**Product**
A bench-top Cartesian autosampler. It carries a pH electrode and a conductivity cell from cup to cup and rinses them between readings.

**Who needs it, and why**
- Water utilities and public soil laboratories, where staff now dip probes by hand all day.
- Their own technicians repair it on site with hand tools, so wearing parts must be standard catalogue items.

**Work**
- At least 180 samples and 16 standards per loading.
- Cups 26 mm across and 65 mm high, filled to 45 mm. Probes have 12 mm shafts and must not touch a cup's wall.
- Both probes rinsed in fresh water.
- Payload 0.5 kg at the probes.
- Speeds: 300 mm/s sideways, 250 mm/s front to back, 120 mm/s up and down.

**Place**
- Room on the bench, all movement included: 1,400 mm wide, 950 mm deep, 1,000 mm high.
- Racks are loaded from the front through an opening at least 350 mm high.
- At most 60 kg.
- Indoors, 5 to 40 °C, with splashes of water, soil slurry and buffer.

**Connections**
- 230 V through an IEC C14 inlet, at most 200 W.
- USB B to the laboratory's computer.
- The buyer's meter: BNC for pH, five-pole M12 for conductivity.

**Safety**
- EN 61010-1. An emergency stop at the front that no single fault defeats.
- If power fails, the glass must not drop.
- Staff at the front are shielded from the overhead moving parts. The shield takes a 100 N lean anywhere without staying bent.

**Volume and cost**
- 150 a year.
- Works cost at most €4,500; tooling at most €25,000 in all.

**Maker**
A small instrument builder with turning, milling, sheet-metal, plastics, printing, electronics and assembly shops. Castings, mouldings, extrusions, gears, springs, heat treatment and coatings come from regional suppliers.

# The design

**Cups, probes and reach**

The cups set the machine's size. A 26 mm cup with a 0.8 mm wall is 24.4 mm wide inside. Two 12 mm shafts side by side would fill it, so each probe gets a cup of its own. I set the probes 33.5 mm apart, equal to the cup pitch, and they enter two neighbouring cups on centre with 6.2 mm to the wall.

Two racks of 10 by 10 and two rows of 10 give 200 samples and 20 standards. For either probe to reach every hole, X needs 801 mm and Y 390 mm. I allow 806 and 404.

At the bottom of its travel the glass is 3.2 mm above the cup's floor, and a metal stop acts 1 mm lower. The cell's measuring gap then ends 43 mm above the floor. The cell itself raises the liquid, so a 41 mm fill covers the gap. In the other cup the electrode lifts a 45 mm fill to about 57 mm, still below the rim. A stroke of 150 mm lets a cup be lifted out under the raised probes.

**An arm that leaves the front open**

A gantry with a second rail at the front would be stiffer, but its rail and posts would stand where racks go in and out. I choose one beam at the rear and a cantilevered arm.

With the Y carriage fully forward, about 2.7 kg including payload hangs 468 mm ahead of the arm's root. The spine is a 30 x 72 mm aluminium box with a second moment of area above 500,000 mm⁴, so it bends about 0.03 mm. Arm and load put some 25 N m on two X rails 74 mm apart. That is about 340 N per rail, shared by two blocks on a size 15 rail rated at 11.4 kN.

The beam is a 100 x 80 mm box on two columns. Columns at its ends would leave a long span. At ±250 mm they leave 290 mm free between them and 123 mm overhanging at each end. Being hollow, they also house the electrics.

**Three drives**

X and Y run on toothed belts. Ball screws this long would cost more, and accuracy to a few hundredths is wasted on a cup with 6 mm to spare.

I estimate 9.7 kg moving in X with payload. At 2 m/s² that takes 19 N, and wipers and energy chain bring it near 36 N. I rate the axis at 40 N and allow a 70 N peak. A 20-tooth pulley moves 60 mm a turn, so the peak needs 0.67 N m from a 1.2 N m motor, at 300 rpm. Y has 16 teeth: its 40 N peak needs 0.31 of 0.42 N m.

For Z, a lead screw could hold the glass without a brake, but it needs bearings in line with its motor, on top of a moving carriage. I cut a rack into the rear edge of a 10 x 32 mm bar instead. A miniature rail guides the bar, so only the pinion touches the teeth. Bar, probes and payload weigh about 15 N. The spring brake holds 0.4 N m, or 50 N at the 8 mm pinion radius. The 50 N drive peak takes 95 % of the motor's holding torque, so Z has the least reserve. The Z motor rides under the spine with 1.8 mm to spare, which is why a riser lifts the arm.

**Keeping faces away from the arm**

A clear acrylic pane stands 39 mm ahead of the arm's nose. It hangs on four 10 mm rods from the beam, so no post stands in the loading area. A 100 N lean at one end falls on two rods: 50 N x 576 mm over 98 mm³ is 293 MPa. Soft mild steel, at about 235 MPa, would stay bent. I use 42CrMo4, cranked soft, then hardened and tempered to 32 HRC. The pane drops about 32 mm under that load and springs back.

Bare acrylic bows too far: 18 N on its middle moves it back 39 mm, as far as the arm's nose: 18 x 978³ / (48 x 3,000 x 3,006). So an aluminium bar, 10 mm high and 15 mm deep, is screwed to the pane's front along each long edge. One bar alone bows 10 mm under 100 N: 100 x 978³ / (48 x 69,000 x 2,813).

The rods give as well, each by 0.047 mm a newton. They sit 50 mm apart, so 100 N on a corner pushes one rod with 217 N and pulls the other with 117 N. That corner goes back 29 mm, with about 310 MPa in the rod. On the middle of an edge the rods give 14 mm and the bar 10 mm. The bars' screw heads behind the pane leave 36 mm to the arm.

**What 150 a year allows**

A mould for the 660 mm hood alone could use up the tooling money. The hood is therefore folded sheet, and the odd shapes, such as the switch box and nip guards, are printed in nylon. I spend tooling on three extrusion dies: column, beam and spine. Each replaces a weldment or a lot of milling, and what is left to machine is rail seats, motor pilots, openings and holes. Frame members are stock slotted profile. Carriages are milled from plate.

Wet parts are mostly plastic or stainless, with anodised aluminium for the Z bar and the probe plate: PVC deck, laser-cut polypropylene racks, acetal probe holders. The rinse block is polyethylene with two wells fed from below. Each spills over its own weir into a shared sump, so used water cannot run back. The weirs lie about 7 mm above the highest line that a 45 mm fill leaves on the glass.

**Wires that outlive the repairs**

The mains inlet and 24 V supply sit in the left column, the controller and three drives in the right. Everything is fixed to the columns and wired through their open backs. The lids carry nothing and come off with the chain tray in place.

An energy chain behind the columns feeds the arm, and a smaller one feeds the Y carriage. Encoder cables run unbroken, and dividers keep the probe leads apart from motor cables. The mushroom button opens two relay channels in series, and either one cuts drives, pump and brake supply.

Assembly goes upward: frame, columns, deck, beam with X drive, arm, Z unit, hood, probes, chain, electrics, pane, racks. For service, the hood's top slides off sideways with the Z bar in place, and the pump hangs behind the frame in the open.

**Against the brief**

- Room: met as drawn, without the guards and door to come. About 1,250 of 1,400 mm wide at the ends of travel, 822 of 950 mm deep, which leaves 128 mm for the meter's plugs, and about 865 of 1,000 mm high at the top of the lead arch.
- Front opening: met, 408 mm from deck to pane against 350.
- Mass: open. The budget is 46 kg and a tally of the pieces comes nearer 51, both without the guards and door still to be added; to be weighed with them.
- Samples and standards: met, 200 and 20 against 180 and 16.
- Cups: met. Play in cup and rack leaves about 5 mm around each probe. A 45 mm fill covers the cell.
- Rinsing: both probes have fresh wells; how clean they come out is to be tested.
- Payload and speeds: not shown yet. The peaks stay below the motors' holding torque, but a stepper gives less as it turns. The motors' torque curves must be checked at 300 rpm for X, 313 for Y and 143 for Z; then all three are to be tested, Z first.
- Power: to be tested. Drives and pump peak at 6.5 A, 156 W. Brake and logic add about 12 W, and at 88 % efficiency the mains sees about 190 W, close to the limit.
- Connections: met, with a C14 inlet, USB B, BNC and a five-pole M12 socket.
- Splashes and 5 to 40 °C: to be tested. The Z rail is bearing steel, though it stays some 180 mm above the cups.
- Glass on power failure: met, 50 N of brake against 15 N.
- Emergency stop: two channels are provided; to be tested.
- EN 61010-1: missed, since hands can reach moving parts, as told below. The rest of it is to be tested.
- Shield: to be tested. On paper the rods hold: 310 MPa, where this steel at 32 HRC yields above 650. With 100 N on a corner their give takes 29 of the 36 mm between the pane's screw heads and the arm. The acrylic's own bending and the give of the grommets add to that, and have to be worked out. The 6 mm beam wall behind the rod blocks needs a test too.
- Repair on site: the layout allows it with hand tools; to be tried with a technician. Belts, idlers, rails and blocks are catalogue items. The pinion and the toothed Z bar also wear and are not, so there the target is missed. A stock pinion, and a stock rack screwed to the bar, must replace them; what their weight takes from Z's reserve has to be worked out.
- Cost: not costed. Bought drives and rails, laser-cut sheet and only three dies serve it. Before release, parts and hours must be summed against €4,500, and quotes for all tooling set against €25,000.

Some weak spots remain, and I can't accept them. The X belt's straight runs lie open; only its wheels are shut in. Hands can still reach the dipping probes below the pane and the Z bar above it. At the ends of X the arm passes the guard rods at 5 to 7 mm, which can trap a finger. The energy chain's loop swings almost 240 mm past the deck's left edge, and up to 200 mm of its lower run hangs beyond the tray. All of these belong in the risk assessment. Fixed clear guards, and a front door whose switches open both stop channels, must keep hands from belt, probes, Z bar and rods while the arm has power. A longer tray and a fixed cover must enclose the chain's whole swing. Everything added must fit the brief's room and the 9 kg or so left under its limit. The model that follows has none of this yet, nor the stock rack and pinion, and can't be released without them.

design.py (build123d, millimetres) builds the pieces and their assembly, and ends with product, the parts list, where each made piece names the folder of its shop programs. Its other words: bodies: what moves as one, the first standing still; joins: how the copies of a body hold; joints: a tree, each at 0 in the pose drawn; stops: copies that meet at the end of a range; loops: pins that close a linkage; couples: gears, screws, belts and cables; cables: drawn only; order: each copy with the way it comes from, and how far; show: about six seconds of the product at work; yearly: how many are made in a year; spec: the ratings, loads, sizes and flows of such a product; drives: what moves each axis; tools: tool points with their payload. Part 1 of 5:

FILE: design.py
"""Cartesian autosampler for pH and conductivity: a belt-driven X beam on two columns, a cantilevered Y arm and a rack-driven Z bar."""

import functools
import math

from build123d import *


UP, DOWN, RIGHT, LEFT, BACK, FRONT = (0, 0, 1), (0, 0, -1), (1, 0, 0), (-1, 0, 0), (0, 1, 0), (0, -1, 0)
SIDES = (-1, 1)

X_RANGE, Y_RANGE, Z_RANGE = (-200, 606), (-390, 14), (-129, 21)  # the lower Z stop comes 2 mm before the glass meets a cup's floor

# Metric screws: coarse pitch, ISO 273 clearance hole, counterbore, ISO 4762 head, hexagon key
PITCH = {3: 0.5, 4: 0.7, 5: 0.8, 6: 1, 8: 1.25, 10: 1.5}
CLEAR = {3: 3.4, 4: 4.5, 5: 5.5, 6: 6.6, 8: 9}
COUNTERBORE = {3: 6.5, 4: 8, 5: 9.5, 8: 14}
HEAD = {3: 5.5, 4: 7, 5: 8.5, 6: 10, 8: 13}
KEY = {3: 2.5, 4: 3, 5: 4, 6: 5, 8: 6}
DOWEL_D, DOWEL_TIGHT, DOWEL_SLIP, DOWEL_L, LEAD_IN = 5, 4.98, 5.05, 12, 0.4  # a dowel is pressed into one piece and slips into the other
CLINCH_HOLE = 4.2  # self-clinching nuts M3
WASHER, TOOTH_WASHER, SAFETY_WASHER = (10, 5.3, 1), (8, 4.3, 0.8), (13, 8.4, 0.8)  # ISO 7089 M5; DIN 6798 A M4; serrated, M8
POST_FLATS, POST_STUD, POST_THREAD = {3: 5.5, 4: 7}, 6, {3: 6, 4: 9}  # hexagon standoffs M3 and M4
PLUG_HOLE = 12  # passes a sensor's 3-way plug

# Deck and frame
DECK_W, DECK_D, DECK_T, DECK_Z, DECK_R = 1000, 690, 8, 115, 40
PROFILE, SLOT, LIP, PROFILE_CORE = 45, 10, 4.5, 16  # slotted profile 45, slot 10
FRAME_W, FRAME_FRONT = 910, -275
FRAME_TOP = DECK_Z - DECK_T
FRAME_Z, FRAME_BOTTOM = FRAME_TOP - PROFILE / 2, FRAME_TOP - PROFILE
SLOT_DEPTH = (PROFILE - PROFILE_CORE) / 2
FOOT_D, FOOT_H, FOOT_Y, REAR_FOOT_X = 64, 24, -187, 295

# Columns
COLUMN_X, COLUMN_Y, COLUMN_W, COLUMN_D, COLUMN_TOP, COLUMN_R = 250, 310, 210, 80, 413, 3
COLUMN_WALL, COLUMN_MOUTH, COLUMN_PORT_X, COLUMN_LIP = 3, 150, 90, 6
COLUMN_BACK = COLUMN_Y + COLUMN_D / 2
RIB_W, RIB_H, RIB_PITCH, EARTH_RIB_Z = 10, 8, 64, 180  # three ribs inside the front wall carry the electrics
RIB_Y = COLUMN_BACK - COLUMN_D + COLUMN_WALL + RIB_H
LID_W, LID_T, LID_SCREW_X, LID_GAP = 176, 2, 82, 0.5
INLET_PANEL_TOP, SOCKET_PANEL_TOP, FOOT_PANEL_SCREW_Z = 170, 156, (120, 144)  # a fixed panel at the foot of each column
PANEL_W, PANEL_Z0, PANEL_Z1, PANEL_SCREW_Z = 60, 272, 320, (284, 308)  # the cable panel lies in front of the tray, on the right column's left lip
LIDS = dict(inlet=(-1, FRAME_TOP, INLET_PANEL_TOP, FOOT_PANEL_SCREW_Z), supply=(-1, INLET_PANEL_TOP, COLUMN_TOP, (182, 260, 400)),  # column, from, to, heights of the screws
            socket=(1, FRAME_TOP, SOCKET_PANEL_TOP, FOOT_PANEL_SCREW_Z), controller=(1, SOCKET_PANEL_TOP, PANEL_Z0, (182, 260)), drive=(1, PANEL_Z0, COLUMN_TOP, (332, 400)))
BEAM_DOWEL_D, BEAM_DOWEL_TIGHT, BEAM_DOWEL_SLIP, BEAM_DOWEL_L, BEAM_DOWEL_SEAT = 8, 7.98, 8.05, 20, 14
CROSS_Y = (FRAME_FRONT + PROFILE / 2, COLUMN_Y - PROFILE / 2, COLUMN_Y + PROFILE / 2)
LONG_X = [s * x for s in SIDES for x in (COLUMN_X, (FRAME_W - PROFILE) / 2)]
LONG_Y0, LONG_Y1 = FRAME_FRONT + PROFILE, COLUMN_Y - PROFILE

# Racks and rinse block
RACK_X, RACK_Y, RACK_W, RACK_D, RACK_T, RACK_R = 233, -58.5, 336, 382, 3, 4
RACK_LEVELS = (132, 140, 170)  # undersides of the three plates
RACK_COUNT, RACK_PITCH_X, RACK_PITCH_Y, RACK_HOLE, RACK_DRAIN = 10, 33.5, 37, 27, 12
STRIP_Y, STRIP_D, STRIP_HOLE_Y, STRIP_POST_Y = 184, 76, 165, (196, 153, 196)
RACK_RAIL_W, RACK_RAIL_H, RACK_RAIL_L, RACK_PLAY = 14, 27, 396, 0.5
RACK_RAIL_X = RACK_W / 2 + RACK_PLAY
FLARE, FLARE_ANGLE, LEDGE_CHAMFER = 5, 30, 1.5
FLARE_H = FLARE / math.tan(math.radians(FLARE_ANGLE))
KEY_PIN_D, KEY_PIN_TIGHT, KEY_PIN_L, KEY_PIN_Y, KEY_NOTCH = 6, 5.96, 32, 187, (18, 13)
CUP_D, CUP_H, CUP_COLUMN, CUP_ROW = 26, 65, 8, 10
PROBE_Y, PROBE_GAP, PROBE_D = 160, RACK_PITCH_X, 12  # their gap is set to the racks' pitch, so that the probes enter two neighbouring cups on centre
RINSE_W, RINSE_D, RINSE_H, RINSE_R = 96, 58, 103, 4
BASIN_W, BASIN_D, BASIN_DEPTH, WELL_D, WELL_DEPTH, WELL_Y, DRAIN_D, DRAIN_Y = 68, 46, 10, 20, 88, -9, 12, 12
SPILLWAY_W, SPILLWAY_DEPTH, SUMP_D, SUMP_DEPTH, FLUTE_D = 8, 18, 18, 40, 18
FEED_THREAD, DRAIN_THREAD = (9.73, 0.907), (16.66, 1.337)  # G1/8 and G3/8: diameter, pitch
FEED_BARB = dict(thread=FEED_THREAD, stud=7, flats=14, hexagon=5, tail=14, hose=4, barb=4.8, bore=2.5, ring=10, seat=13.5, deck=18)
DRAIN_BARB = dict(thread=DRAIN_THREAD, stud=8, flats=22, hexagon=7, tail=24, hose=10, barb=11.2, bore=7.5, ring=17, seat=20.5, deck=27)
RING_CORD, RING_SEAT = 1.5, 1.2  # the O-rings are squeezed by a fifth

# Switch box
BOX_X0, BOX_X1, BOX_FRONT, BOX_BOTTOM, BOX_WALL, BOX_R, BOX_EAR = -318, -192, -322, 59, 3, 8, 22
COVER_D, COVER_SCREW_X, COVER_SCREW_Z, COVER_SINK, COVER_BOSS, COVER_BOSS_L = 8, 52, (65, 97), 2.5, 9, 12
STOP_X, STOP_Z, TWIN_X, TWIN_Z = -271, 81, -225, 79
GUARD_D, GUARD_H, MUSHROOM_D = 64, 38, 36
BOX_RIB_X, BOX_CABLE_X, GUARD_T, STOP_TRAVEL, KEY_TRAVEL, KEY_PITCH = 19, -205, 1.5, 4, 2, 20

# Profile rails, size 15 and miniature 9: the rail, its holes and ball tracks; the block, and its holes along and across
RAIL_15 = dict(w=15, h=15, pitch=60, screw=4, hole=4.5, head=7.5, sink=5.3, track=(8, 2.5), length=61.4, steel=39.4, width=34, top=28, gap=4.3, holes=(26, 26), deep=5)
RAIL_9 = dict(w=9, h=6.5, pitch=20, screw=3, hole=3.5, head=6, sink=3.5, track=(4.5, 1.3), length=39.9, steel=29.9, width=20, top=10, gap=2, holes=(16, 15), deep=3)
BLOCK_H, BLOCK_GAP, SHOULDER_H = RAIL_15["top"], 64, 2  # each size 15 rail lies against a milled shoulder

# Motors: side, body length, bolt square, pilot, pilot height, shaft, shaft length (NEMA 23 and NEMA 17)
NEMA23, NEMA17 = (56.4, 56, 47.14, 38.1, 1.6, 8, 21), (42.3, 40, 31, 22, 2, 5, 24)
ENCODER_L, BRAKE_L, MOTOR_FLANGE, MOTOR_SOCKET, SHAFT_IN, SHAFT_FLAT = 16, 26, 5, 20, 12, 0.5

# Belt drives; the small pulleys keep the load's inertia near 30 times the rotor's
HTD3 = dict(pitch=3, back=0.8, land=0.38, tooth=(2, 1.1), groove=(2.2, 1.3))
X_DRIVE = dict(HTD3, teeth=20, width=15, face=17, flange=(23, 1.2), hub=(18, 7.5), screw=4, reach=17, clamp=13, seat=(4, 16), keeper=(-15, -3, 10))
Y_DRIVE = dict(HTD3, teeth=16, width=9, face=10.4, flange=(19, 1.2), hub=(13, 7.5), screw=3, reach=13, clamp=10, seat=(-8, 8), keeper=(-15, 0, 15))
IDLER_SLEEVE_D, CLAMP_L, CLAMP_SHOULDER, KEEPER_T, KEEPER_SCREW_W = 8, 40, 6.5, 2, 3.5
X_FORK = dict(width=20, foot=6, cheek=3, nose=8, throat=14, back=10, screw=5, pin=28)
Y_FORK = dict(width=16, foot=8.3, cheek=4, nose=8, throat=13, back=11, screw=4, pin=24)
NIP_L, NIP_W, NIP_H, NIP_WALL, NIP_BOSS, NIP_SLOT, NIP_SCREW = 48, 36, 26.5, 2, 10, (5, 20), (14.25, 18)

# Beam core and X axis
CORE_L, CORE_Y0, CORE_D, CORE_H = 956, 270, 100, 80
CORE_ROOF, CORE_FLOOR, CORE_FRONT, CORE_REAR, CORE_BOSS = 8, 5, 6, 4, 10
CORE_Y1, CORE_TOP = CORE_Y0 + CORE_D, COLUMN_TOP + CORE_H
CORE_CABLE_X, CORE_CABLE_D, SENSOR_GROMMET_D, BEAM_KEY_HOLE = [s * COLUMN_X - 56 for s in SIDES], 30, 20, 14.5
HATCH_W, HATCH_REACH = 62, 72  # it ends 44 beyond the motor's sockets, for the plugs and a finger
X_BELT_Y, X_RAIL_GAP, X_MOTOR_X, X_CLAMP_X, X_BELT_TEETH = 320, 74, -448, -202, 617
X_IDLER_X = X_MOTOR_X + (X_BELT_TEETH - X_DRIVE["teeth"]) * HTD3["pitch"] / 2
X_RAIL_Y, X_RAIL_HOLES = [X_BELT_Y + s * X_RAIL_GAP / 2 for s in SIDES], 16
CARRIAGE_X, CARRIAGE_W, CARRIAGE_Y0, CARRIAGE_Y1, CARRIAGE_T = -209, 128, 263, 378, 15  # its blocks and the belt clamp leave both buffers their stroke
CARRIAGE_Z = CORE_TOP + BLOCK_H
CARRIAGE_TOP = CARRIAGE_Z + CARRIAGE_T
X_BELT_Z = CARRIAGE_Z - X_DRIVE["reach"]
CAP_T, FORK_SINK = 5, 5
BUFFER_D, BUFFER_L, OVERTRAVEL = 10, 8, 1
TOW_X0, TOW_X1, TOW_WALL, TOW_FOOT, TOW_END = -256, -200, 12, 8, 439
STOP_BLOCK_T, STOP_BLOCK_D, STOP_BLOCK_Z0, STOP_BLOCK_Z1, X_BUFFER_Y, X_BUFFER_Z = 14, 20, 432, 510, 384, 504
STOP_BLOCK_X = (TOW_X0 + X_RANGE[0] - OVERTRAVEL - BUFFER_L - STOP_BLOCK_T / 2, TOW_X1 + X_RANGE[1] + OVERTRAVEL + BUFFER_L + STOP_BLOCK_T / 2)

# Fascia, guard pane and its rods
FASCIA_W, FASCIA_Y, FASCIA_D, FASCIA_Z0, FASCIA_Z1, SHEET_T, BEND_R = 1004, 232, 29, 416, 529, 1.5, 1.5
PANE_W, PANE_H, PANE_T, PANE_R, PANE_Y, PANE_Z = 1000, 167, 6, 15, -345, 607
ROD_D, ROD_X, ROD_GAP, ROD_Z, ROD_KNEES, ROD_BEND_R, ROD_SEAT = 10, 489, 50, 467.5, (-210, 104), 25, 34
ROD_THREAD, ROD_CHAMFER = 15, 0.5
ROD_PIN_D, ROD_PIN_L, ROD_PIN_END = 3, 20, 4.5  # a spring pin ISO 8752 through block and rod, just behind the fascia, clocks and holds each rod
PANE_HOLE, GROMMET_LIP, PANE_WASHER, PANE_SHOULDER = 10, 2, (18, 6.4, 1.6), 12  # washers ISO 7093 M6 on a shoulder screw ISO 7379
PANE_LIP = (PANE_SHOULDER - PANE_T) / 2 - PANE_WASHER[2]  # a grommet's lip, as it lies between pane and washer
PANE_RAIL_L, PANE_RAIL_D, PANE_RAIL_H, PANE_RAIL_GAP = 960, 15, 10, 147
PANE_RAIL_HOLES, PANE_RAIL_HOLE, PANE_RAIL_WASHER = (6, 180), 5.5, (9, 4.3, 0.8)  # count and pitch; the pane's wide holes let it grow and shrink beside the metal; ISO 7089 M4
ROD_BLOCK_Y, ROD_BLOCK_X0, ROD_BLOCK_H, ROD_BLOCK_TONGUE = 234, 460, 66, 34
SENSOR_L, SENSOR_W, SENSOR_T, SENSOR_HOLES = 32, 20, 5.5, 24
X_SENSOR = (416, 251, FASCIA_Z1)  # the X carriage's front passes its rear side, and covers it from there to the end of the travel

# Energy chains: pitch, bend at each pin, height, width, wall, pin; links in the lower and the upper run
X_CHAIN = dict(pitch=47, step=30, height=32, width=48, wall=5, pin=8, lower=14, upper=6, holes=24, screw=4, bush=5, divider=-7.3)
Y_CHAIN = dict(pitch=17.5, step=30, height=12, width=30, wall=2.5, pin=3, lower=12, upper=3, holes=14, screw=3, bush=3.2, divider=-4)
CHAIN_PAD, CHAIN_PLAY = 1, 2
TRAY_X0, TRAY_X1, TRAY_Y, TRAY_D, TRAY_Z, TRAY_H, TRAY_T, TRAY_R = -459, 335, 390, 60, 282, 37, 2, 5
TRAY_HOLE_X, TRAY_HOLE_PITCH, TRAY_HOLE_D, TRAY_HOLE_Z = -448, 44, 5, 310
TRAY_POST_X, TRAY_POST_Z, TRAY_TAB_X = 94, (295, 310), 351  # it stands on the right lip of each column, clear of the lids
X_CHAIN_AT = (102, TRAY_Y + TRAY_D / 2, TRAY_Z + TRAY_T + CHAIN_PAD + X_CHAIN["height"] / 2)

# Arm hood
HOOD_X0, HOOD_X1, HOOD_Y0, HOOD_Y1, HOOD_Z0, HOOD_Z1, HOOD_R, HOOD_TOP_T = -277, -140, -300, 360, 528, 673, 18, 2
HOOD_STEP_Y, HOOD_STEP_Z, HOOD_SCREW_Z = 226, 538, (548, 653)
HOOD_NOTCH_Y, HOOD_NOTCH_Z, HOOD_NOTCH_R = (246, 290), 548, 3
HOOD_SLOT_X0, HOOD_SLOT_Y0, HOOD_SLOT_Y1 = -182, -222, 246
HOOD_X = (HOOD_X0 + HOOD_X1) / 2
HOOD_PLUG, HOOD_PLUG_HOLE = (-234, 286, HOOD_Z1), 22
LEFT_RETURN, RIGHT_RETURN, RETURN_RELIEF, RETURN_SCREW_Y = 15, 9, 2, (-60, 150)
FLOOR_X1, FLOOR_Y0, FLOOR_FLANGE = -193, -242, 14

# Spine and Y axis
SPINE_X0, SPINE_X1, SPINE_Y0, SPINE_Y1, SPINE_Z0, SPINE_Z1 = -242, -212, -264, 352, 580, 652
SPINE_WALL, SPINE_THICK, SPINE_PAD_H, SHELF_W, SHELF_T, MOTOR_BAY_Y = 4, 8, 28, 30, 3, 300
BULKHEAD_T = 6
RISER_W, RISER_Y0, RISER_Y1, RISER_WING_T = 34, 274, 346, 12
ARM_SCREW_X, ARM_SCREW_Y, ARM_DOWEL_X, ARM_DOWEL_Y = -229, (283, 308, 333), -217, (281, 339)
FINGER_X0, FINGER_X1, FINGER_Y0 = -169, -157, 249
Y_RAIL_Z, Y_RAIL_Y, Y_RAIL_L, Y_RAIL_HOLES, Y_BLOCK_Y = 602, 6, 538, 9, 194.5
Y_BELT_Z, Y_MOTOR_Y, Y_CLAMP_Y, Y_BELT_TEETH = 631, 325, 229, 386
Y_IDLER_Y = Y_MOTOR_Y - (Y_BELT_TEETH - Y_DRIVE["teeth"]) * HTD3["pitch"] / 2
Y_CHAIN_AT = (-258.5, 40, SPINE_Z0 + SHELF_T + CHAIN_PAD + Y_CHAIN["height"] / 2)
Y_BUFFER_X, Y_BUFFER_Z = -180, 550
Y_SENSOR = (FINGER_X0, 259, 558)  # the Y carriage passes its face
SPINE_INLET, SPINE_OUTLET = (-18, 602), (289, 599.5)  # y, z of the cable ways
ARM_GROMMET = (-192, 560)  # x, z

# Y carriage and Z axis
BAR_X, BAR_Y, BAR_W, BAR_D, BAR_Z0, BAR_Z1 = -163, 196, 10, 32, 362, 788
SLED_X0 = SPINE_X1 + BLOCK_H
SLED_T, SLED_Y0, SLED_Y1, SLED_Z0, SLED_BOSS_Y = 8, 135, 251, 536, (168, 209)
SLED_X1 = SLED_X0 + SLED_T
Y_BELT_X = SLED_X0 - Y_DRIVE["reach"]
Z_RAIL_Y, Z_RAIL_Z0, Z_RAIL_L, Z_RAIL_HOLES, Z_BLOCK_Z = 190.5, 511, 275, 14, (557, 634)
SEAT_DEPTH, SEAT_PLAY = 1, 0.1  # the Z rail, its blocks and the cheek's posts lie in shallow seats
Z_RAIL_AT = (BAR_X - BAR_W / 2 + SEAT_DEPTH, Z_RAIL_Y, Z_RAIL_Z0 + Z_RAIL_L / 2)
MODULE, PINION_TEETH, PINION_SHIFT, PINION_W, PINION_HUB, PINION_Z, BACKLASH = 1, 16, 0.3, 10, (13.5, 11), 557, 0.08
PINION_SCREW_Z = 7.5
RACK_LINE_Y = BAR_Y + BAR_D / 2 - MODULE
PINION_Y = RACK_LINE_Y + MODULE * (PINION_TEETH / 2 + PINION_SHIFT)
RACK_GAPS = range(-10, 45)  # tooth gaps, counted from the pinion's height
Z_SENSOR = (SLED_X1, 165, 554)
FLAG_T, FLAG_L, FLAG_Z0, FLAG_H = 1, 24, 522, 22
SLED_NOTCH_Y, SLED_NOTCH_Z, SLED_NOTCH_W = 154, 571, 18  # the Z motor's cables pass here
TOW_PLATE_T, TOW_PLATE_X0, TOW_PLATE_Y0, TOW_PLATE_STEP = 2, -273, 131, (-240, 198)  # the step leaves the chain room to rise
TIE_W, TIE_T, TIE_HOLE, MOTOR_TIE, LEAD_TIE, CHEEK_TIE = 2.5, 1, 3.5, (15, 7.6), (8, 5.2), (12, 5)  # cable ties, and the inside of each loop
MOTOR_TIE_AT, LEAD_TIE_AT, CHEEK_TIE_AT = (-200, 144.7), (-226, 200), (222.5, 690)  # x, y on the tow plate; y, z on the cheek
HANGER_Y, HANGER_W, HANGER_T, HANGER_Z0, HANGER_Z1, HANGER_SCREW_Z = 191, 10, 3, 727, 828, (732, 765)
CHEEK_POST_L, CHEEK_POST_Y, CHEEK_POST_Z, CHEEK_Z0, CHEEK_EDGE, BAR_STOP_Y = 20, (172, 222), (602, 644), 570, 7.5, 203
CHEEK_X0 = SLED_X1 - SEAT_DEPTH + CHEEK_POST_L
CHEEK_T, CHEEK_Y0, CHEEK_Y1, CHEEK_TOP, CHEEK_SLOT = 5, 176, 222, 710, 13
LEAD_ROD_X, LEAD_ROD_D, LEAD_ROD_Z0 = -135, 5, 465
STAY_T, STAY_Z0, STAY_Z1, STAY_SCREW_Z = 2, 444, 470, (449, 458)
LEAD_CLAMP_L, LEAD_CLAMP_W, LEAD_CLAMP_H, LEAD_CLAMP_Z = 44, 16, 13, 807
LEAD_D, LEAD_OFFSET, LEAD_SPREAD = 3, 6.5, 2.5
LEAD_GROOVE_X, LEAD_GROOVE_W, LEAD_GROOVE_R, LEAD_SQUEEZE = 13, 6.6, 1.6, 0.3  # the groove is shallower than the leads by the squeeze
LEAD_KEEPER_L, LEAD_KEEPER_T, LEAD_KEEPER_PITCH, DOSING_X, DOSING_D = 20, 4, 13, (25.5, 33), 5.5
CLIP_Z, CLIP_PITCH, CLIP_COUNT, CLIP_H = 488, 83, 4, 9

# Probe head
HEAD_X = -203
PROBE_X = [HEAD_X + s * PROBE_GAP / 2 for s in SIDES]
PLATE_X0, PLATE_T, PLATE_H = -233, 6, 34
PLATE_Y1 = BAR_Y - BAR_D / 2
PH_HOLDER, CELL_HOLDER = dict(r=12, z=360, h=25), dict(r=15, z=357, h=33)
HOLDER_SCREW_X, HOLDER_SCREW_Z = 8.5, 373
PH_TIP, PH_TOP, PH_LEAD_X, CELL_TIP, CELL_TOP = 268, 486, -7, 288, 500

# Electrics
SUPPLY_SIZE, SUPPLY_Z, INLET_Z, EARTH_AT = (115, 30, 215), 298, 140, (-305, 150)
DRIVE_SIZE, DRIVE_X, DRIVE_Z = (21, 55, 72), dict(y=296, z=268, x=240), 368
CHASSIS_W, CHASSIS_Y, DRIVE_PLATE_H = 140, RIB_Y + LID_T, 76  # the plates of supply and drives pass the columns' mouths
SUPPLY_PLATE_SCREW_Z, DRIVE_PLATE_SCREW_Z = (205, 390), (345, 390)
BOARD_T, STANDOFF_L = 1.6, 10
CONTROLLER_SIZE, CONTROLLER_Z = (140, 110), 212
CONTROLLER_HOLES = [(u, v) for u in (-RIB_PITCH, 0, RIB_PITCH) for v in (-49, 49)]
CONTROLLER_SOCKETS = dict(supply=(60, 24), power_y=(-50, 46), power_z=(-22, 46), power_x=(18, 46), step_y=(-48, 14), step_z=(-20, 14), step_x=(8, 14),
                          arm=(-58, -8), home=(58, -12), stop=(-53, -44), keys=(-39, -44), pump=(-25, -44), usb=(40, -44))
JUNCTION_SIZE, JUNCTION_AT, JUNCTION_POST = (60, 84), (-177, 622), 10
JUNCTION_HOLES = [(u, v) for u in (-25, 25) for v in (-37, 37)]
JUNCTION_SOCKETS = dict(y_in=(0, -31), z_in=(-14, -15), io_in=(14, -15), y_home=(-1, 0), z_home=(17, 0), z_motor=(10, 15), y_motor=(4, 31))
TRAY_GROMMET, FRAME_GROMMET, USB_AT = (200, 296), (205, 134), (290, 134)  # x, z
METER_SOCKETS = [(270, 302), (300, 302)]  # in the tray's rear wall
PUMP_X, PUMP_Y, PUMP_Z, PUMP_BRACKET_W = 110, COLUMN_Y + PROFILE + LID_T, 40, 70  # behind the frame, where its tubes can be changed
PUMP_BARB, PUMP_CHANNELS = (30, 11), (15, 30)
TERMINAL_PITCH, SOCKET_DEPTH, PLUG_H = 9.5, 20, 10
INLET_TABS = dict(earth=(-12, 0), live=(16, 5), neutral=(16, -5))
DRIVE_SOCKETS = dict(step=-50, power=-40, motor=-29, encoder=-18)


def grid(centre, u, v):
    """Four points about a centre, a whole u and a whole v apart."""
    return [Vector(centre) + Vector(u) * (a / 2) + Vector(v) * (b / 2) for a in SIDES for b in SIDES]


def local(points, origin):
    return [Vector(p) - Vector(origin) for p in points]


def shifted(points, way, by):
    return [Vector(p) + Vector(way) * by for p in points]


def spaced(count, pitch):
    return [(k - (count - 1) / 2) * pitch for k in range(count)]


def block_holes(rail, centre, along, across):
    return grid(centre, Vector(along) * rail["holes"][0], Vector(across) * rail["holes"][1])


def chain_pins(chain, travel=0):
    """Pins of an energy chain as (along, up, heading of the link that follows), and the bend at each pin. The chain leaves its fixed end toward +along."""
    count = round(180 / chain["step"])
    first = chain["lower"] - travel / (2 * chain["pitch"])
    bends = [chain["step"] * max(0, min(1, k - first + 1, first + count - k)) for k in range(chain["lower"] + count + chain["upper"])]
    pins, along, up, heading = [], 0, 0, 0
    for bend in bends:
        heading += bend
        pins.append((along, up, heading))
        along, up = along + chain["pitch"] * math.cos(math.radians(heading)), up + chain["pitch"] * math.sin(math.radians(heading))
    return pins, bends


def chain_places(chain, start, way):
    """The fixed end, the links and the moving end."""
    frame = Location(Plane(start, x_dir=way, z_dir=UP))
    return [frame * Pos(along, 0, up) * Rot(0, -heading, 0) for along, up, heading in [(-chain["pitch"], 0, 0), *chain_pins(chain)[0]]]


def chain_screws(chain, place):
    """Where the two screws of a chain's end meet the face that it is fixed to."""
    return [(place * Pos(chain["pitch"] / 2, s * chain["holes"] / 2, -chain["height"] / 2 - CHAIN_PAD)).position for s in SIDES]


X_LINKS, Y_LINKS = chain_places(X_CHAIN, X_CHAIN_AT, LEFT), chain_places(Y_CHAIN, Y_CHAIN_AT, BACK)
X_CHAIN_FIXED, X_CHAIN_MOVING = chain_screws(X_CHAIN, X_LINKS[0]), chain_screws(X_CHAIN, X_LINKS[-1])
Y_CHAIN_FIXED, Y_CHAIN_MOVING = chain_screws(Y_CHAIN, Y_LINKS[0]), chain_screws(Y_CHAIN, Y_LINKS[-1])
TOW_Z, SLED_Z1, Y_TOW_Y = X_CHAIN_MOVING[0].Z, Y_CHAIN_MOVING[0].Z, Y_CHAIN_MOVING[0].Y

# Belt planes: x runs from the motor to the idler, z is the motor's axis
X_BELT = Plane((X_MOTOR_X, X_BELT_Y, X_BELT_Z), x_dir=RIGHT, z_dir=UP)
Y_BELT = Plane((Y_BELT_X, Y_MOTOR_Y, Y_BELT_Z), x_dir=FRONT, z_dir=RIGHT)
X_SPAN, Y_SPAN = X_IDLER_X - X_MOTOR_X, Y_MOTOR_Y - Y_IDLER_Y


def pitch_radius(belt):
    return belt["teeth"] * belt["pitch"] / (2 * math.pi)


def clamp_place(plane, belt, along):
    """A belt clamp's origin: on its seat, over the land of the run at -y."""
    return Location(plane) * Pos(along, belt["land"] - pitch_radius(belt), belt["reach"])


X_CLAMP, Y_CLAMP = clamp_place(X_BELT, X_DRIVE, X_CLAMP_X - X_MOTOR_X), clamp_place(Y_BELT, Y_DRIVE, Y_MOTOR_Y - Y_CLAMP_Y)

# Hole patterns that two pieces share, each on the face where they meet
DECK_SCREWS = [(x, y, FRAME_TOP) for x in LONG_X for y in ((-164, 100) if abs(x) == COLUMN_X else (-164, 243))]
COLUMN_PORTS = [p for s in SIDES for p in grid((s * COLUMN_X, COLUMN_Y, FRAME_TOP), (2 * COLUMN_PORT_X, 0, 0), (0, PROFILE, 0))]
BEAM_PORTS = shifted(COLUMN_PORTS, UP, COLUMN_TOP - FRAME_TOP)
BEAM_SCREWS = [p for p in BEAM_PORTS if p.Y > COLUMN_Y]  # between the rails, where a key reaches them
BEAM_DOWELS = [p for p in BEAM_PORTS if p.Y < COLUMN_Y and abs(p.X) > COLUMN_X]
FEET = [(s * x, y, 0) for s in SIDES for x, y in ((COLUMN_X, FOOT_Y), (REAR_FOOT_X, CROSS_Y[2]))]
BOX_SCREWS = [(x, FRAME_FRONT, FRAME_Z) for x in (BOX_X0 - BOX_EAR / 2, BOX_X1 + BOX_EAR / 2)]
COVER_SCREWS = [((BOX_X0 + BOX_X1) / 2 + s * COVER_SCREW_X, BOX_FRONT + COVER_D, z) for s in SIDES for z in COVER_SCREW_Z]
PUMP_BRACKET_SCREWS = [(PUMP_X + s * 25, PUMP_Y - LID_T, FRAME_Z) for s in SIDES]
PUMP_SCREWS = [(PUMP_X + s * 24, PUMP_Y, PUMP_Z) for s in SIDES]
RACK_RAILS = [Pos(s * RACK_X + side * RACK_RAIL_X, RACK_Y, DECK_Z) * Rot(0, 0, 90 - 90 * side) for s in SIDES for side in SIDES]
RACK_RAIL_SCREW_Y = (-140, 140)
RACK_RAIL_SCREWS = [(at * Pos(0, y, 0)).position for at in RACK_RAILS for y in RACK_RAIL_SCREW_Y]
POST_X, POST_Y = spaced(3, 4 * RACK_PITCH_X), spaced(3, 4 * RACK_PITCH_Y)
RACK_POSTS = [(s * RACK_X + x, RACK_Y + y, 0) for s in SIDES for x in POST_X for y in POST_Y]
STRIP_POSTS = [(s * RACK_X + x, y, 0) for s in SIDES for x, y in zip(POST_X, STRIP_POST_Y)]
STRIP_SCREWS = [(x, y, DECK_Z) for x, y, _ in STRIP_POSTS if abs(x) != RACK_X]
KEY_PINS = [(s * RACK_X, RACK_Y + KEY_PIN_Y, DECK_Z) for s in SIDES]
CUPS = [(s * RACK_X + spaced(RACK_COUNT, RACK_PITCH_X)[CUP_COLUMN - 1], RACK_Y + spaced(RACK_COUNT, RACK_PITCH_Y)[CUP_ROW - 1], RACK_LEVELS[0] + RACK_T) for s in SIDES]
RINSE_AT = (0, PROBE_Y, DECK_Z)
RINSE_FEEDS = [(s * PROBE_GAP / 2, PROBE_Y + WELL_Y, DECK_Z) for s in SIDES]
RINSE_DRAIN = [(0, PROBE_Y + DRAIN_Y, DECK_Z)]
RINSE_SCREWS = [(s * 39, PROBE_Y + WELL_Y, DECK_Z) for s in SIDES]
LID_SCREWS = {name: [(s * COLUMN_X + u * LID_SCREW_X, COLUMN_BACK, z) for u in SIDES for z in heights] for name, (s, _, _, heights) in LIDS.items()}
PANEL_SCREWS = [(COLUMN_X - LID_SCREW_X, COLUMN_BACK, z) for z in PANEL_SCREW_Z]
TRAY_POSTS = [(s * COLUMN_X + TRAY_POST_X, COLUMN_BACK, z) for s in SIDES for z in TRAY_POST_Z]
SUPPLY_PLATE_SCREWS, DRIVE_PLATE_SCREWS = ([(s * COLUMN_X + u * RIB_PITCH, RIB_Y, z) for u in SIDES for z in heights] for s, heights in zip(SIDES, (SUPPLY_PLATE_SCREW_Z, DRIVE_PLATE_SCREW_Z)))
SUPPLY_SCREWS = grid((-COLUMN_X, CHASSIS_Y, SUPPLY_Z), (50, 0, 0), (0, 0, 150))
COLUMN_EARTH = [(s * COLUMN_X, RIB_Y, EARTH_RIB_Z) for s in SIDES]
INLET_SCREWS = [(-COLUMN_X, COLUMN_BACK, INLET_Z + s * 20) for s in SIDES]
DRIVE_SCREWS = [(x, CHASSIS_Y, DRIVE_Z + s * 28) for x in DRIVE_X.values() for s in SIDES]
CONTROLLER = Plane((COLUMN_X, RIB_Y + STANDOFF_L, CONTROLLER_Z), x_dir=LEFT, z_dir=BACK)
CONTROLLER_SCREWS = [CONTROLLER.from_local_coords(p) for p in CONTROLLER_HOLES]
JUNCTION = Plane((JUNCTION_AT[0], SPINE_Y1 - JUNCTION_POST, JUNCTION_AT[1]), x_dir=RIGHT, z_dir=FRONT)
JUNCTION_SCREWS = [JUNCTION.from_local_coords(p) for p in JUNCTION_HOLES]
X_RAIL_SCREWS = [(x, y, CORE_TOP) for y in X_RAIL_Y for x in spaced(X_RAIL_HOLES, RAIL_15["pitch"])]
X_BLOCKS = [(CARRIAGE_X + s * BLOCK_GAP / 2, y, CORE_TOP) for y in X_RAIL_Y for s in SIDES]
X_BLOCK_SCREWS = [p for b in shifted(X_BLOCKS, UP, BLOCK_H) for p in block_holes(RAIL_15, b, RIGHT, BACK)]
X_MOTOR_AT = (X_MOTOR_X, X_BELT_Y, CORE_TOP - CORE_ROOF)
X_MOTOR_SCREWS = grid(X_MOTOR_AT, (NEMA23[2], 0, 0), (0, NEMA23[2], 0))
CORE_AT = (0, CORE_Y0 + CORE_D / 2, COLUMN_TOP + CORE_H / 2)
CAP_SCREWS = {s: grid((s * CORE_L / 2, *CORE_AT[1:]), (0, CORE_D - CORE_BOSS, 0), (0, 0, CORE_H - CORE_BOSS)) for s in SIDES}
NIP_SCREWS = {s: [(s * CORE_L / 2, X_BELT_Y + u * NIP_SCREW[0], CORE_TOP + NIP_SCREW[1]) for u in SIDES] for s in SIDES}
ROD_BLOCK_SCREWS = [(s * (ROD_BLOCK_X0 + 9), CORE_Y0, ROD_Z + v * 9) for s in SIDES for v in SIDES]
FASCIA_SCREWS = {s: [(s * (FASCIA_W / 2 - SHEET_T), FASCIA_Y + 18, ROD_Z + v * 10) for v in SIDES] for s in SIDES}
RODS = [(s * ROD_X, ROD_BLOCK_Y + ROD_SEAT, ROD_Z + v * ROD_GAP / 2) for s in SIDES for v in SIDES]
ROD_PINS = shifted(RODS, FRONT, ROD_PIN_END)
PANE_SCREWS = grid((0, PANE_Y, PANE_Z), (2 * ROD_X, 0, 0), (0, 0, ROD_GAP))
PANE_RAIL_SCREWS = [(x, PANE_Y, PANE_Z + s * PANE_RAIL_GAP / 2) for s in SIDES for x in spaced(*PANE_RAIL_HOLES)]
STOP_BLOCK_SCREWS = [(x, CORE_Y1, STOP_BLOCK_Z0 + z) for x in STOP_BLOCK_X for z in (8, 46)]
X_SENSOR_SCREWS = [Vector(X_SENSOR) + Vector(s * SENSOR_HOLES / 2, 0, 0) for s in SIDES]
Y_SENSOR_SCREWS = [Vector(Y_SENSOR) + Vector(0, 0, s * SENSOR_HOLES / 2) for s in SIDES]
Z_SENSOR_SCREWS = [Vector(Z_SENSOR) + Vector(0, 0, s * SENSOR_HOLES / 2) for s in SIDES]
TOW_SCREWS = [((TOW_X0 + TOW_X1) / 2 + s * 16, CARRIAGE_Y1, CARRIAGE_Z + CARRIAGE_T / 2) for s in SIDES]
X_CLAMP_SCREWS, Y_CLAMP_SCREWS = ([(at * Pos(u, belt["clamp"] / 2 + 0.5, 0)).position for u in belt["seat"]] for at, belt in ((X_CLAMP, X_DRIVE), (Y_CLAMP, Y_DRIVE)))
ARM_SCREWS = [(ARM_SCREW_X, y, CARRIAGE_TOP) for y in ARM_SCREW_Y]
ARM_DOWELS, SPINE_DOWELS = ([(ARM_DOWEL_X, y, z) for y in ARM_DOWEL_Y] for z in (CARRIAGE_TOP, SPINE_Z0))
Y_RAIL_SCREWS = [(SPINE_X1, Y_RAIL_Y + y, Y_RAIL_Z) for y in spaced(Y_RAIL_HOLES, RAIL_15["pitch"])]
Y_BLOCKS = [(SPINE_X1, Y_BLOCK_Y + s * BLOCK_GAP / 2, Y_RAIL_Z) for s in SIDES]
Y_BLOCK_SCREWS = [p for b in shifted(Y_BLOCKS, RIGHT, BLOCK_H) for p in block_holes(RAIL_15, b, BACK, UP)]
Y_MOTOR_AT, Z_MOTOR_AT = (SPINE_X1 - SPINE_WALL, Y_MOTOR_Y, Y_BELT_Z), (SLED_X0, PINION_Y, PINION_Z)
Y_MOTOR_SCREWS, Z_MOTOR_SCREWS = (grid(at, (0, NEMA17[2], 0), (0, 0, NEMA17[2])) for at in (Y_MOTOR_AT, Z_MOTOR_AT))
NOSE_SCREWS, TAIL_SCREWS = ([(SPINE_X0 + 6, y, SPINE_Z0 + 4), (SPINE_X1 - 8, y, SPINE_Z0 + 4), (SPINE_X1 - 4, y, SPINE_Z0 + 22)] for y in (SPINE_Y0, SPINE_Y1))
BULKHEAD_Y = (SPINE_Y0 - BULKHEAD_T / 2, SPINE_Y1 + BULKHEAD_T / 2)
HOOD_SCREWS = {s: [(x, y, z) for y in BULKHEAD_Y for z in HOOD_SCREW_Z] for s, x in zip(SIDES, (HOOD_X0 + SHEET_T, HOOD_X1 - SHEET_T))}
TOP_SCREWS = [(HOOD_X + s * 45, y, HOOD_Z1 - HOOD_TOP_T) for y in BULKHEAD_Y for s in SIDES]
RETURN_SCREWS = [(HOOD_X0 + 8.5, y, HOOD_Z1 - HOOD_TOP_T) for y in RETURN_SCREW_Y]
FLOOR_NOSE_SCREWS = [(HOOD_X + s * 45, SPINE_Y0 - BULKHEAD_T / 2, HOOD_Z0 + SHEET_T) for s in SIDES]
FLOOR_SIDE_SCREWS = [(HOOD_X0 + SHEET_T, y, HOOD_Z0 + 9) for y in (-20, 205)]
Z_RAIL_SCREWS = [Vector(Z_RAIL_AT) + Vector(0, 0, z) for z in spaced(Z_RAIL_HOLES, RAIL_9["pitch"])]
Z_BLOCKS = [(*Z_RAIL_AT[:2], z) for z in Z_BLOCK_Z]
Z_BLOCK_SCREWS = [p for b in shifted(Z_BLOCKS, LEFT, RAIL_9["top"]) for p in block_holes(RAIL_9, b, UP, BACK)]
CHEEK_POSTS = [(SLED_X1 - SEAT_DEPTH, y, z) for y in CHEEK_POST_Y for z in CHEEK_POST_Z]
FLAG_SCREWS = [(BAR_X + 1, PLATE_Y1, FLAG_Z0 + FLAG_H / 2 + s * 6) for s in SIDES]
TIE_HOLES = [(MOTOR_TIE_AT[0], MOTOR_TIE_AT[1] + s * (MOTOR_TIE[0] + TIE_T) / 2, SLED_Z1) for s in SIDES] + [(LEAD_TIE_AT[0] + s * (LEAD_TIE[0] + TIE_T) / 2, LEAD_TIE_AT[1], SLED_Z1) for s in SIDES]
Y_TOW_SCREWS = [(SLED_X0 + SLED_T / 2, Y_TOW_Y + s * 14, SLED_Z1) for s in SIDES]
HANGER_SCREWS, STAY_SCREWS = ([(BAR_X + BAR_W / 2, HANGER_Y, z) for z in heights] for heights in (HANGER_SCREW_Z, STAY_SCREW_Z))
BAR_STOP = [(BAR_X + BAR_W / 2, BAR_STOP_Y, CHEEK_Z0 - Z_RANGE[1] - OVERTRAVEL - HEAD[4] / 2)]
LEAD_KEEPER_SCREWS = [(LEAD_ROD_X + LEAD_GROOVE_X + s * LEAD_KEEPER_PITCH / 2, HANGER_Y + LEAD_CLAMP_W / 2, LEAD_CLAMP_Z + LEAD_CLAMP_H / 2) for s in SIDES]
PLATE_SCREWS = [(BAR_X, PLATE_Y1, BAR_Z0 + PLATE_H / 2 + s * 9) for s in SIDES]
HOLDER_SCREWS = [(x + s * HOLDER_SCREW_X, PLATE_Y1 - PLATE_T, HOLDER_SCREW_Z) for x in PROBE_X for s in SIDES]

# Origins of the single pieces
DECK_AT = (0, 0, FRAME_TOP)
BOX_AT = ((BOX_X0 + BOX_X1) / 2, BOX_FRONT, BOX_BOTTOM)
PUMP_BRACKET_AT = (PUMP_X, PUMP_Y, PUMP_Z)
LID_AT = {name: (s * COLUMN_X, COLUMN_BACK, (z0 + z1) / 2) for name, (s, z0, z1, _) in LIDS.items()}
PANEL_AT = (COLUMN_X - LID_W / 2, COLUMN_BACK, PANEL_Z0)
SUPPLY_AT, DRIVE_PLATE_AT = (-COLUMN_X, CHASSIS_Y, SUPPLY_Z), (COLUMN_X, CHASSIS_Y, DRIVE_Z)
FASCIA_AT = (0, FASCIA_Y, FASCIA_Z0)
TRAY_AT = (0, TRAY_Y, TRAY_Z)
CARRIAGE_AT = (CARRIAGE_X, X_BELT_Y, CARRIAGE_Z)
TOW_AT = (TOW_X0, CARRIAGE_Y1, TOW_Z)
RISER_AT = (SPINE_X0, RISER_Y0, CARRIAGE_TOP)
SPINE_AT = (SPINE_X0, SPINE_Y0, SPINE_Z0)
NOSE_AT, TAIL_AT = (HOOD_X, SPINE_Y0 - BULKHEAD_T, HOOD_Z0 + SHEET_T), (HOOD_X, SPINE_Y1, HOOD_STEP_Z)
HOOD_AT, HOOD_TOP_AT = (HOOD_X, HOOD_Y0, HOOD_Z0), (HOOD_X, HOOD_Y0, HOOD_Z1 - HOOD_TOP_T)
SLED_AT = (SLED_X0, BAR_Y, SLED_Z0)
Y_TOW_AT = (SLED_X1, Y_TOW_Y, SLED_Z1)
CHEEK_AT = (CHEEK_X0, BAR_Y, CHEEK_Z0)
FLAG_AT = (BAR_X - BAR_W / 2, PLATE_Y1, FLAG_Z0)
BAR_AT = (BAR_X, BAR_Y, BAR_Z0)
HANGER_AT, STAY_AT = ((BAR_X + BAR_W / 2, HANGER_Y, z) for z in (HANGER_Z0, STAY_Z0))
LEAD_CLAMP_AT, LEAD_KEEPER_AT = (LEAD_ROD_X, HANGER_Y, LEAD_CLAMP_Z), (LEAD_ROD_X + LEAD_GROOVE_X, *LEAD_KEEPER_SCREWS[0][1:])
PLATE_AT = (PLATE_X0, PLATE_Y1 - PLATE_T, BAR_Z0)


# ---------------------------------------------------------------- features

def block(xs, ys, zs, mode=Mode.ADD):
    """A box between two x, two y and two z."""
    with Locations((sum(xs) / 2, sum(ys) / 2, sum(zs) / 2)):
        Box(*(abs(b - a) for a, b in (xs, ys, zs)), mode=mode)


def rounds(points, way, d, length, mode=Mode.ADD):
    """Cylinders that start at the points and run along way."""
    with Locations(*[Plane(Vector(p), z_dir=way) for p in points]):
        Cylinder(d / 2, length, align=(Align.CENTER, Align.CENTER, Align.MIN), mode=mode)


def holes(points, way, d, depth):
    rounds(points, way, d, depth, Mode.SUBTRACT)


def cones(points, way, d0, d1, length, mode=Mode.SUBTRACT):
    with Locations(*[Plane(Vector(p), z_dir=way) for p in points]):
        Cone(d0 / 2, d1 / 2, length, align=(Align.CENTER, Align.CENTER, Align.MIN), mode=mode)


def tapped(points, way, m, depth):
    """Blind threads, with the tap drill two pitches deeper."""
    holes(points, way, m, depth)
    holes(points, way, round(m - PITCH[m] + 0.01, 1), depth + 2 * PITCH[m])


def counterbored(points, way, m, sink, depth):
    holes(points, way, CLEAR[m], depth)
    holes(points, way, COUNTERBORE[m], sink)


def countersunk(points, way, m, depth):
    """For ISO 10642 heads."""
    holes(points, way, CLEAR[m], depth)
    cones(points, way, 2.24 * m, CLEAR[m], (2.24 * m - CLEAR[m]) / 2)


def reamed(points, way, d, depth, lead=LEAD_IN):
    """A close hole with a lead-in."""
    holes(points, way, d, depth)
    cones(points, way, d + 2 * lead, d, lead)


def rect(us, vs, radius=0, mode=Mode.ADD):
    """A rectangle between two u and two v of the open sketch."""
    with Locations((sum(us) / 2, sum(vs) / 2)):
        size = [abs(b - a) for a, b in (us, vs)]
        RectangleRounded(*size, radius, mode=mode) if radius else Rectangle(*size, mode=mode)


def near(vertices, *places):
    """The vertices of a sketch that lie at these places."""
    return [v for v in vertices if any(math.hypot(v.X - u, v.Y - w) < 0.01 for u, w in places)]


def flat(points, origin, axes="XY"):
    """Points of the product as places in a sketch."""
    return [(getattr(p, axes[0]), getattr(p, axes[1])) for p in local(points, origin)]


def folded(plane, points, thickness, radius):
    """The section of a strip that is folded at right angles; the points are its middle line."""
    with BuildSketch(plane) as section:
        with BuildLine():
            FilletPolyline(*points, radius=radius + thickness / 2)
        trace(line_width=thickness)
    return section.sketch.clean()


# ---------------------------------------------------------------- base

def profile_section():
    """Slotted profile 45 x 45 with a core hole for M8"""
    half, core = PROFILE / 2, PROFILE_CORE / 2
    side = [(SLOT / 2, half), (SLOT / 2, half - LIP), (10.5, half - LIP), (10.5, 12), (6.5, core)]
    with BuildSketch() as section:
        RectangleRounded(PROFILE, PROFILE, 3)
        for turn in range(0, 360, 90):
            Polygon(*[(-u, v) for u, v in side], *side[::-1], align=None, rotation=turn, mode=Mode.SUBTRACT)
        with GridLocations(33, 33, 2, 2):
            RectangleRounded(9, 9, 1.5, mode=Mode.SUBTRACT)
        Circle(3.4, mode=Mode.SUBTRACT)
    return section.sketch


def make_cross_member():
    with BuildPart() as member:
        extrude(Plane.YZ * profile_section(), amount=FRAME_W / 2, both=True)
        counterbored([(x, -PROFILE / 2, 0) for x in LONG_X], BACK, 8, SLOT_DEPTH, PROFILE)
        counterbored([(s * COLUMN_X + u * COLUMN_PORT_X, 0, -PROFILE / 2) for s in SIDES for u in SIDES], UP, 8, SLOT_DEPTH, PROFILE)
        holes([(s * REAR_FOOT_X, 0, -PROFILE / 2) for s in SIDES], UP, 10, PROFILE)
        holes([(BOX_CABLE_X, -PROFILE / 2, 0)], BACK, CLEAR[8], PROFILE)
    return member.part


def make_long_member():
    length = LONG_Y1 - LONG_Y0
    with BuildPart() as member:
        extrude(Plane.XZ * profile_section(), amount=-length)
        holes([(0, 0, 0)], BACK, 8, 28)
        holes([(0, length, 0)], FRONT, 8, 28)
        holes([(0, FOOT_Y - LONG_Y0, -PROFILE / 2)], UP, 10, PROFILE)
    return member.part


def make_deck():
    w, d = DECK_W / 2, DECK_D / 2
    with BuildPart() as deck:
        with BuildSketch() as outline:
            Rectangle(DECK_W, DECK_D)
            fillet(near(outline.vertices(), (-w, -d), (w, -d)), DECK_R)
            fillet(near(outline.vertices(), (-w, d), (w, d)), 3)
            with Locations(*[(s * COLUMN_X, COLUMN_Y) for s in SIDES]):
                RectangleRounded(COLUMN_W + 3, COLUMN_D + 3, COLUMN_R + 1.5, mode=Mode.SUBTRACT)
        extrude(amount=DECK_T)
        countersunk(local(shifted(DECK_SCREWS, UP, DECK_T), DECK_AT), DOWN, 5, DECK_T)
        holes(local(RACK_RAIL_SCREWS + RINSE_SCREWS + STRIP_SCREWS, DECK_AT), DOWN, CLEAR[4], DECK_T)
        reamed(local(KEY_PINS, DECK_AT), DOWN, KEY_PIN_TIGHT, DECK_T)
        holes(local(RINSE_FEEDS, DECK_AT), DOWN, FEED_BARB["deck"], DECK_T)
        holes(local(RINSE_DRAIN, DECK_AT), DOWN, DRAIN_BARB["deck"], DECK_T)
    return deck.part


def column_section():
    """An open profile with four screw ports, two lips for the lids and three ribs for the electrics."""
    w, d = COLUMN_W / 2, COLUMN_D / 2
    with BuildSketch() as section:
        RectangleRounded(COLUMN_W, COLUMN_D, COLUMN_R)
        rect((COLUMN_WALL - w, w - COLUMN_WALL), (COLUMN_WALL - d, d - COLUMN_LIP), 1, Mode.SUBTRACT)
        rect((-COLUMN_MOUTH / 2, COLUMN_MOUTH / 2), (0, d), mode=Mode.SUBTRACT)
        with GridLocations(RIB_PITCH, 0, 3, 1):
            rect((-RIB_W / 2, RIB_W / 2), (-d, COLUMN_WALL + RIB_H - d))
        with GridLocations(COLUMN_PORT_X + w, PROFILE, 2, 2):
            Rectangle(w - COLUMN_PORT_X, 5)
        with GridLocations(2 * COLUMN_PORT_X, PROFILE, 2, 2):
            Circle(8)
            Circle(3.4, mode=Mode.SUBTRACT)
    return section.sketch


def make_column():
    height, at = COLUMN_TOP - FRAME_TOP, (COLUMN_X, COLUMN_Y, FRAME_TOP)
    with BuildPart() as column:
        extrude(column_section(), amount=height)
        ports = local(COLUMN_PORTS[4:], at)
        holes(ports, UP, 8, 24)
        holes([p for p in shifted(ports, UP, height) if p.Y > 0], DOWN, 8, 24)
        reamed([p for p in shifted(ports, UP, height) if p.Y < 0], DOWN, BEAM_DOWEL_TIGHT, BEAM_DOWEL_SEAT)
        holes(local([p for points in (*LID_SCREWS.values(), PANEL_SCREWS, TRAY_POSTS) for p in points if p[0] > 0], at), FRONT, 4, COLUMN_LIP)
        plates = {(COLUMN_X + u * RIB_PITCH, RIB_Y, z) for u in SIDES for z in SUPPLY_PLATE_SCREW_Z + DRIVE_PLATE_SCREW_Z}  # both columns are drilled alike
        tapped(local(COLUMN_EARTH[1:] + sorted(plates), at), FRONT, 4, 7.5)
        tapped(local(shifted(CONTROLLER_SCREWS, FRONT, STANDOFF_L), at), FRONT, 3, 7.5)
    return column.part


def lid_outline(name):
    """A lid or panel with its screw holes; together they close each column from the frame to the beam."""
    _, z0, z1, _ = LIDS[name]
    with BuildSketch() as lid:
        RectangleRounded(LID_W, z1 - z0 - 2 * LID_GAP, 2)
        with Locations(*flat(LID_SCREWS[name], LID_AT[name], "XZ")):
            Circle(CLEAR[4] / 2, mode=Mode.SUBTRACT)
    return lid.sketch


def vents(x, z):
    with Locations((x, z)):
        with GridLocations(7, 0, 6, 1):
            SlotOverall(18, 3, rotation=90, mode=Mode.SUBTRACT)

def make_inlet_panel():
    """Stays on the column, with the mains inlet and the earth stud."""
    at = LID_AT["inlet"]
    with BuildPart() as panel:
        with BuildSketch(Plane.XZ):
            add(lid_outline("inlet"))
            with Locations((EARTH_AT[0] - at[0], EARTH_AT[1] - at[2])):
                Circle(CLEAR[4] / 2, mode=Mode.SUBTRACT)
            with Locations(*flat(INLET_SCREWS, at, "XZ")):
                Circle(CLEAR[3] / 2, mode=Mode.SUBTRACT)
            with Locations((0, INLET_Z - at[2])):
                RectangleRounded(47.5, 27.5, 1, mode=Mode.SUBTRACT)  # IEC C14 inlet with switch and fuse
        extrude(amount=-LID_T)
    return panel.part


def make_supply_lid():
    """A plain cover; it slides out between column and tray. Its vents lie above the supply's terminals."""
    with BuildPart() as lid:
        with BuildSketch(Plane.XZ):
            add(lid_outline("supply"))
            for x, z in [(s * 35, z) for s in SIDES for z in (-45, 90)]:
                vents(x, z)
        extrude(amount=-LID_T)
    return lid.part


def make_socket_panel():
    """Stays on the column, with the USB socket and the leads from under the deck."""
    at = LID_AT["socket"]
    with BuildPart() as panel:
        with BuildSketch(Plane.XZ):
            add(lid_outline("socket"))
            for (x, z), d in [(FRAME_GROMMET, 20), (USB_AT, 20.2)]:
                with Locations((x - at[0], z - at[2])):
                    Circle(d / 2, mode=Mode.SUBTRACT)
            vents(0, FRAME_GROMMET[1] - at[2])
        extrude(amount=-LID_T)
    return panel.part


def make_controller_lid():
    """A plain cover over the board's plugs and fuses; it comes out under the tray."""
    with BuildPart() as lid:
        with BuildSketch(Plane.XZ):
            add(lid_outline("controller"))
        extrude(amount=-LID_T)
    return lid.part


def make_cable_panel():
    """Stays on the column, with the cables of the X chain. It is narrow, so that a hand reaches the drives' sockets beside it."""
    with BuildPart() as panel:
        with BuildSketch(Plane.XZ):
            rect((0, PANEL_W), (LID_GAP, PANEL_Z1 - PANEL_Z0 - LID_GAP), 2)
            with Locations(*flat(PANEL_SCREWS, PANEL_AT, "XZ")):
                Circle(CLEAR[4] / 2, mode=Mode.SUBTRACT)
            with Locations((TRAY_GROMMET[0] - PANEL_AT[0], TRAY_GROMMET[1] - PANEL_AT[2])):
                Circle(15, mode=Mode.SUBTRACT)
        extrude(amount=-LID_T)
    return panel.part


def make_drive_lid():
    """A plain cover, notched for the cable panel; it lifts out over the tray."""
    at = LID_AT["drive"]
    with BuildPart() as lid:
        with BuildSketch(Plane.XZ):
            add(lid_outline("drive"))
            rect((-LID_W, PANEL_W + 2 * LID_GAP - LID_W / 2), (-at[2], PANEL_Z1 + LID_GAP - at[2]), 2, Mode.SUBTRACT)
            for s in SIDES:
                vents(s * 35, 45)
        extrude(amount=-LID_T)
    return lid.part


def chassis_plate(at, height, mounts, screws, m):
    """Lies on a column's ribs; the heads of the screws that hold its load stand between them."""
    with BuildPart() as plate:
        with BuildSketch(Plane.XZ):
            RectangleRounded(CHASSIS_W, height, 2)
            for points, d in ((mounts, CLEAR[4]), (screws, CLEAR[m])):
                with Locations(*flat(points, at, "XZ")):
                    Circle(d / 2, mode=Mode.SUBTRACT)
        extrude(amount=LID_T)
    return plate.part


def make_supply_plate():
    return chassis_plate(SUPPLY_AT, SUPPLY_SIZE[2], SUPPLY_PLATE_SCREWS, SUPPLY_SCREWS, 4)


def make_drive_plate():
    return chassis_plate(DRIVE_PLATE_AT, DRIVE_PLATE_H, DRIVE_PLATE_SCREWS, DRIVE_SCREWS, 3)


def switch_shell():
    """Box and cover in one: open to the deck and to the frame, with a boss in each corner."""
    w, d, h = (BOX_X1 - BOX_X0) / 2, FRAME_FRONT - BOX_FRONT, FRAME_TOP - BOX_BOTTOM - 0.5
    with BuildPart() as shell:
        for inset, mode in ((0, Mode.ADD), (BOX_WALL, Mode.SUBTRACT)):
            with BuildSketch(Plane.XY.offset(inset)) as outline:
                rect((inset - w, w - inset), (inset, d))
                fillet(outline.vertices().group_by(Axis.Y)[0], BOX_R - inset)
            extrude(amount=h - inset, mode=mode)
        for s in SIDES:  # ribs that lead a blow on the mushroom into the frame
            block([STOP_X - BOX_AT[0] + s * BOX_RIB_X + u * BOX_WALL / 2 for u in SIDES], (0, d), (0, h))
        for x, _, z in local(COVER_SCREWS, BOX_AT):
            block((x - math.copysign(COVER_BOSS / 2, x), math.copysign(w - BOX_WALL, x)), (BOX_WALL, COVER_D + COVER_BOSS_L), (z - COVER_BOSS / 2, z + COVER_BOSS / 2))
    return shell.part


def make_switch_box():
    w, d = (BOX_X1 - BOX_X0) / 2, FRAME_FRONT - BOX_FRONT
    with BuildPart() as box:
        add(switch_shell())
        split(bisect_by=Plane((0, COVER_D, 0), z_dir=BACK))
        for s in SIDES:  # ears
            block((s * w, s * (w + BOX_EAR)), (d - 5, d), (FRAME_Z - BOX_BOTTOM - 7, FRAME_Z - BOX_BOTTOM + 12))
        holes(local([(STOP_X + BOX_RIB_X - BOX_WALL, FRAME_FRONT - 20, FRAME_Z + 1.5)], BOX_AT), RIGHT, 8, 2 * BOX_WALL)
        holes(local(BOX_SCREWS, BOX_AT), FRONT, CLEAR[5] + 0.3, 5)
        holes(local(COVER_SCREWS, BOX_AT), BACK, 2.3, COVER_BOSS_L)
    return box.part


def make_switch_cover():
    stop = local([(STOP_X, BOX_FRONT, STOP_Z)], BOX_AT)[0]
    with BuildPart() as cover:
        add(switch_shell())
        split(bisect_by=Plane((0, COVER_D, 0), z_dir=FRONT))
        counterbored(local(shifted(COVER_SCREWS, FRONT, COVER_D), BOX_AT), BACK, 3, COVER_SINK, COVER_D)
        holes([stop], BACK, 22.5, BOX_WALL)  # 22 mm control, IEC 60947-5-1, with the notch for its key
        block((stop.X - 1.7, stop.X + 1.7), (0, BOX_WALL), (stop.Z, stop.Z + 13), Mode.SUBTRACT)
        holes(local([(TWIN_X, BOX_FRONT, TWIN_Z)], BOX_AT), BACK, 16.5, BOX_WALL)  # 16 mm control
    return cover.part


def make_pump_bracket():
    with BuildPart() as bracket:
        with BuildSketch(Plane.XZ):
            rect((-PUMP_BRACKET_W / 2, PUMP_BRACKET_W / 2), (-22, FRAME_Z + 12 - PUMP_Z), 4)
            Circle(14, mode=Mode.SUBTRACT)
            for points, m in ((PUMP_BRACKET_SCREWS, 5), (PUMP_SCREWS, 3)):
                with Locations(*flat(points, PUMP_BRACKET_AT, "XZ")):
                    Circle(CLEAR[m] / 2, mode=Mode.SUBTRACT)
        extrude(amount=LID_T)
    return bracket.part


# ---------------------------------------------------------------- racks and rinse block

def rack_plate(depth, rows, hole, posts):
    with BuildPart() as plate:
        with BuildSketch():
            RectangleRounded(RACK_W, depth, RACK_R)
            with Locations(*[(x, y) for x in spaced(RACK_COUNT, RACK_PITCH_X) for y in rows]):
                Circle(hole / 2, mode=Mode.SUBTRACT)
            with Locations(*posts):
                Circle(CLEAR[4] / 2, mode=Mode.SUBTRACT)
        extrude(amount=RACK_T)
    return plate.part


def make_rack_plate():
    return rack_plate(RACK_D, spaced(RACK_COUNT, RACK_PITCH_Y), RACK_HOLE, [(x, y) for x in POST_X for y in POST_Y])
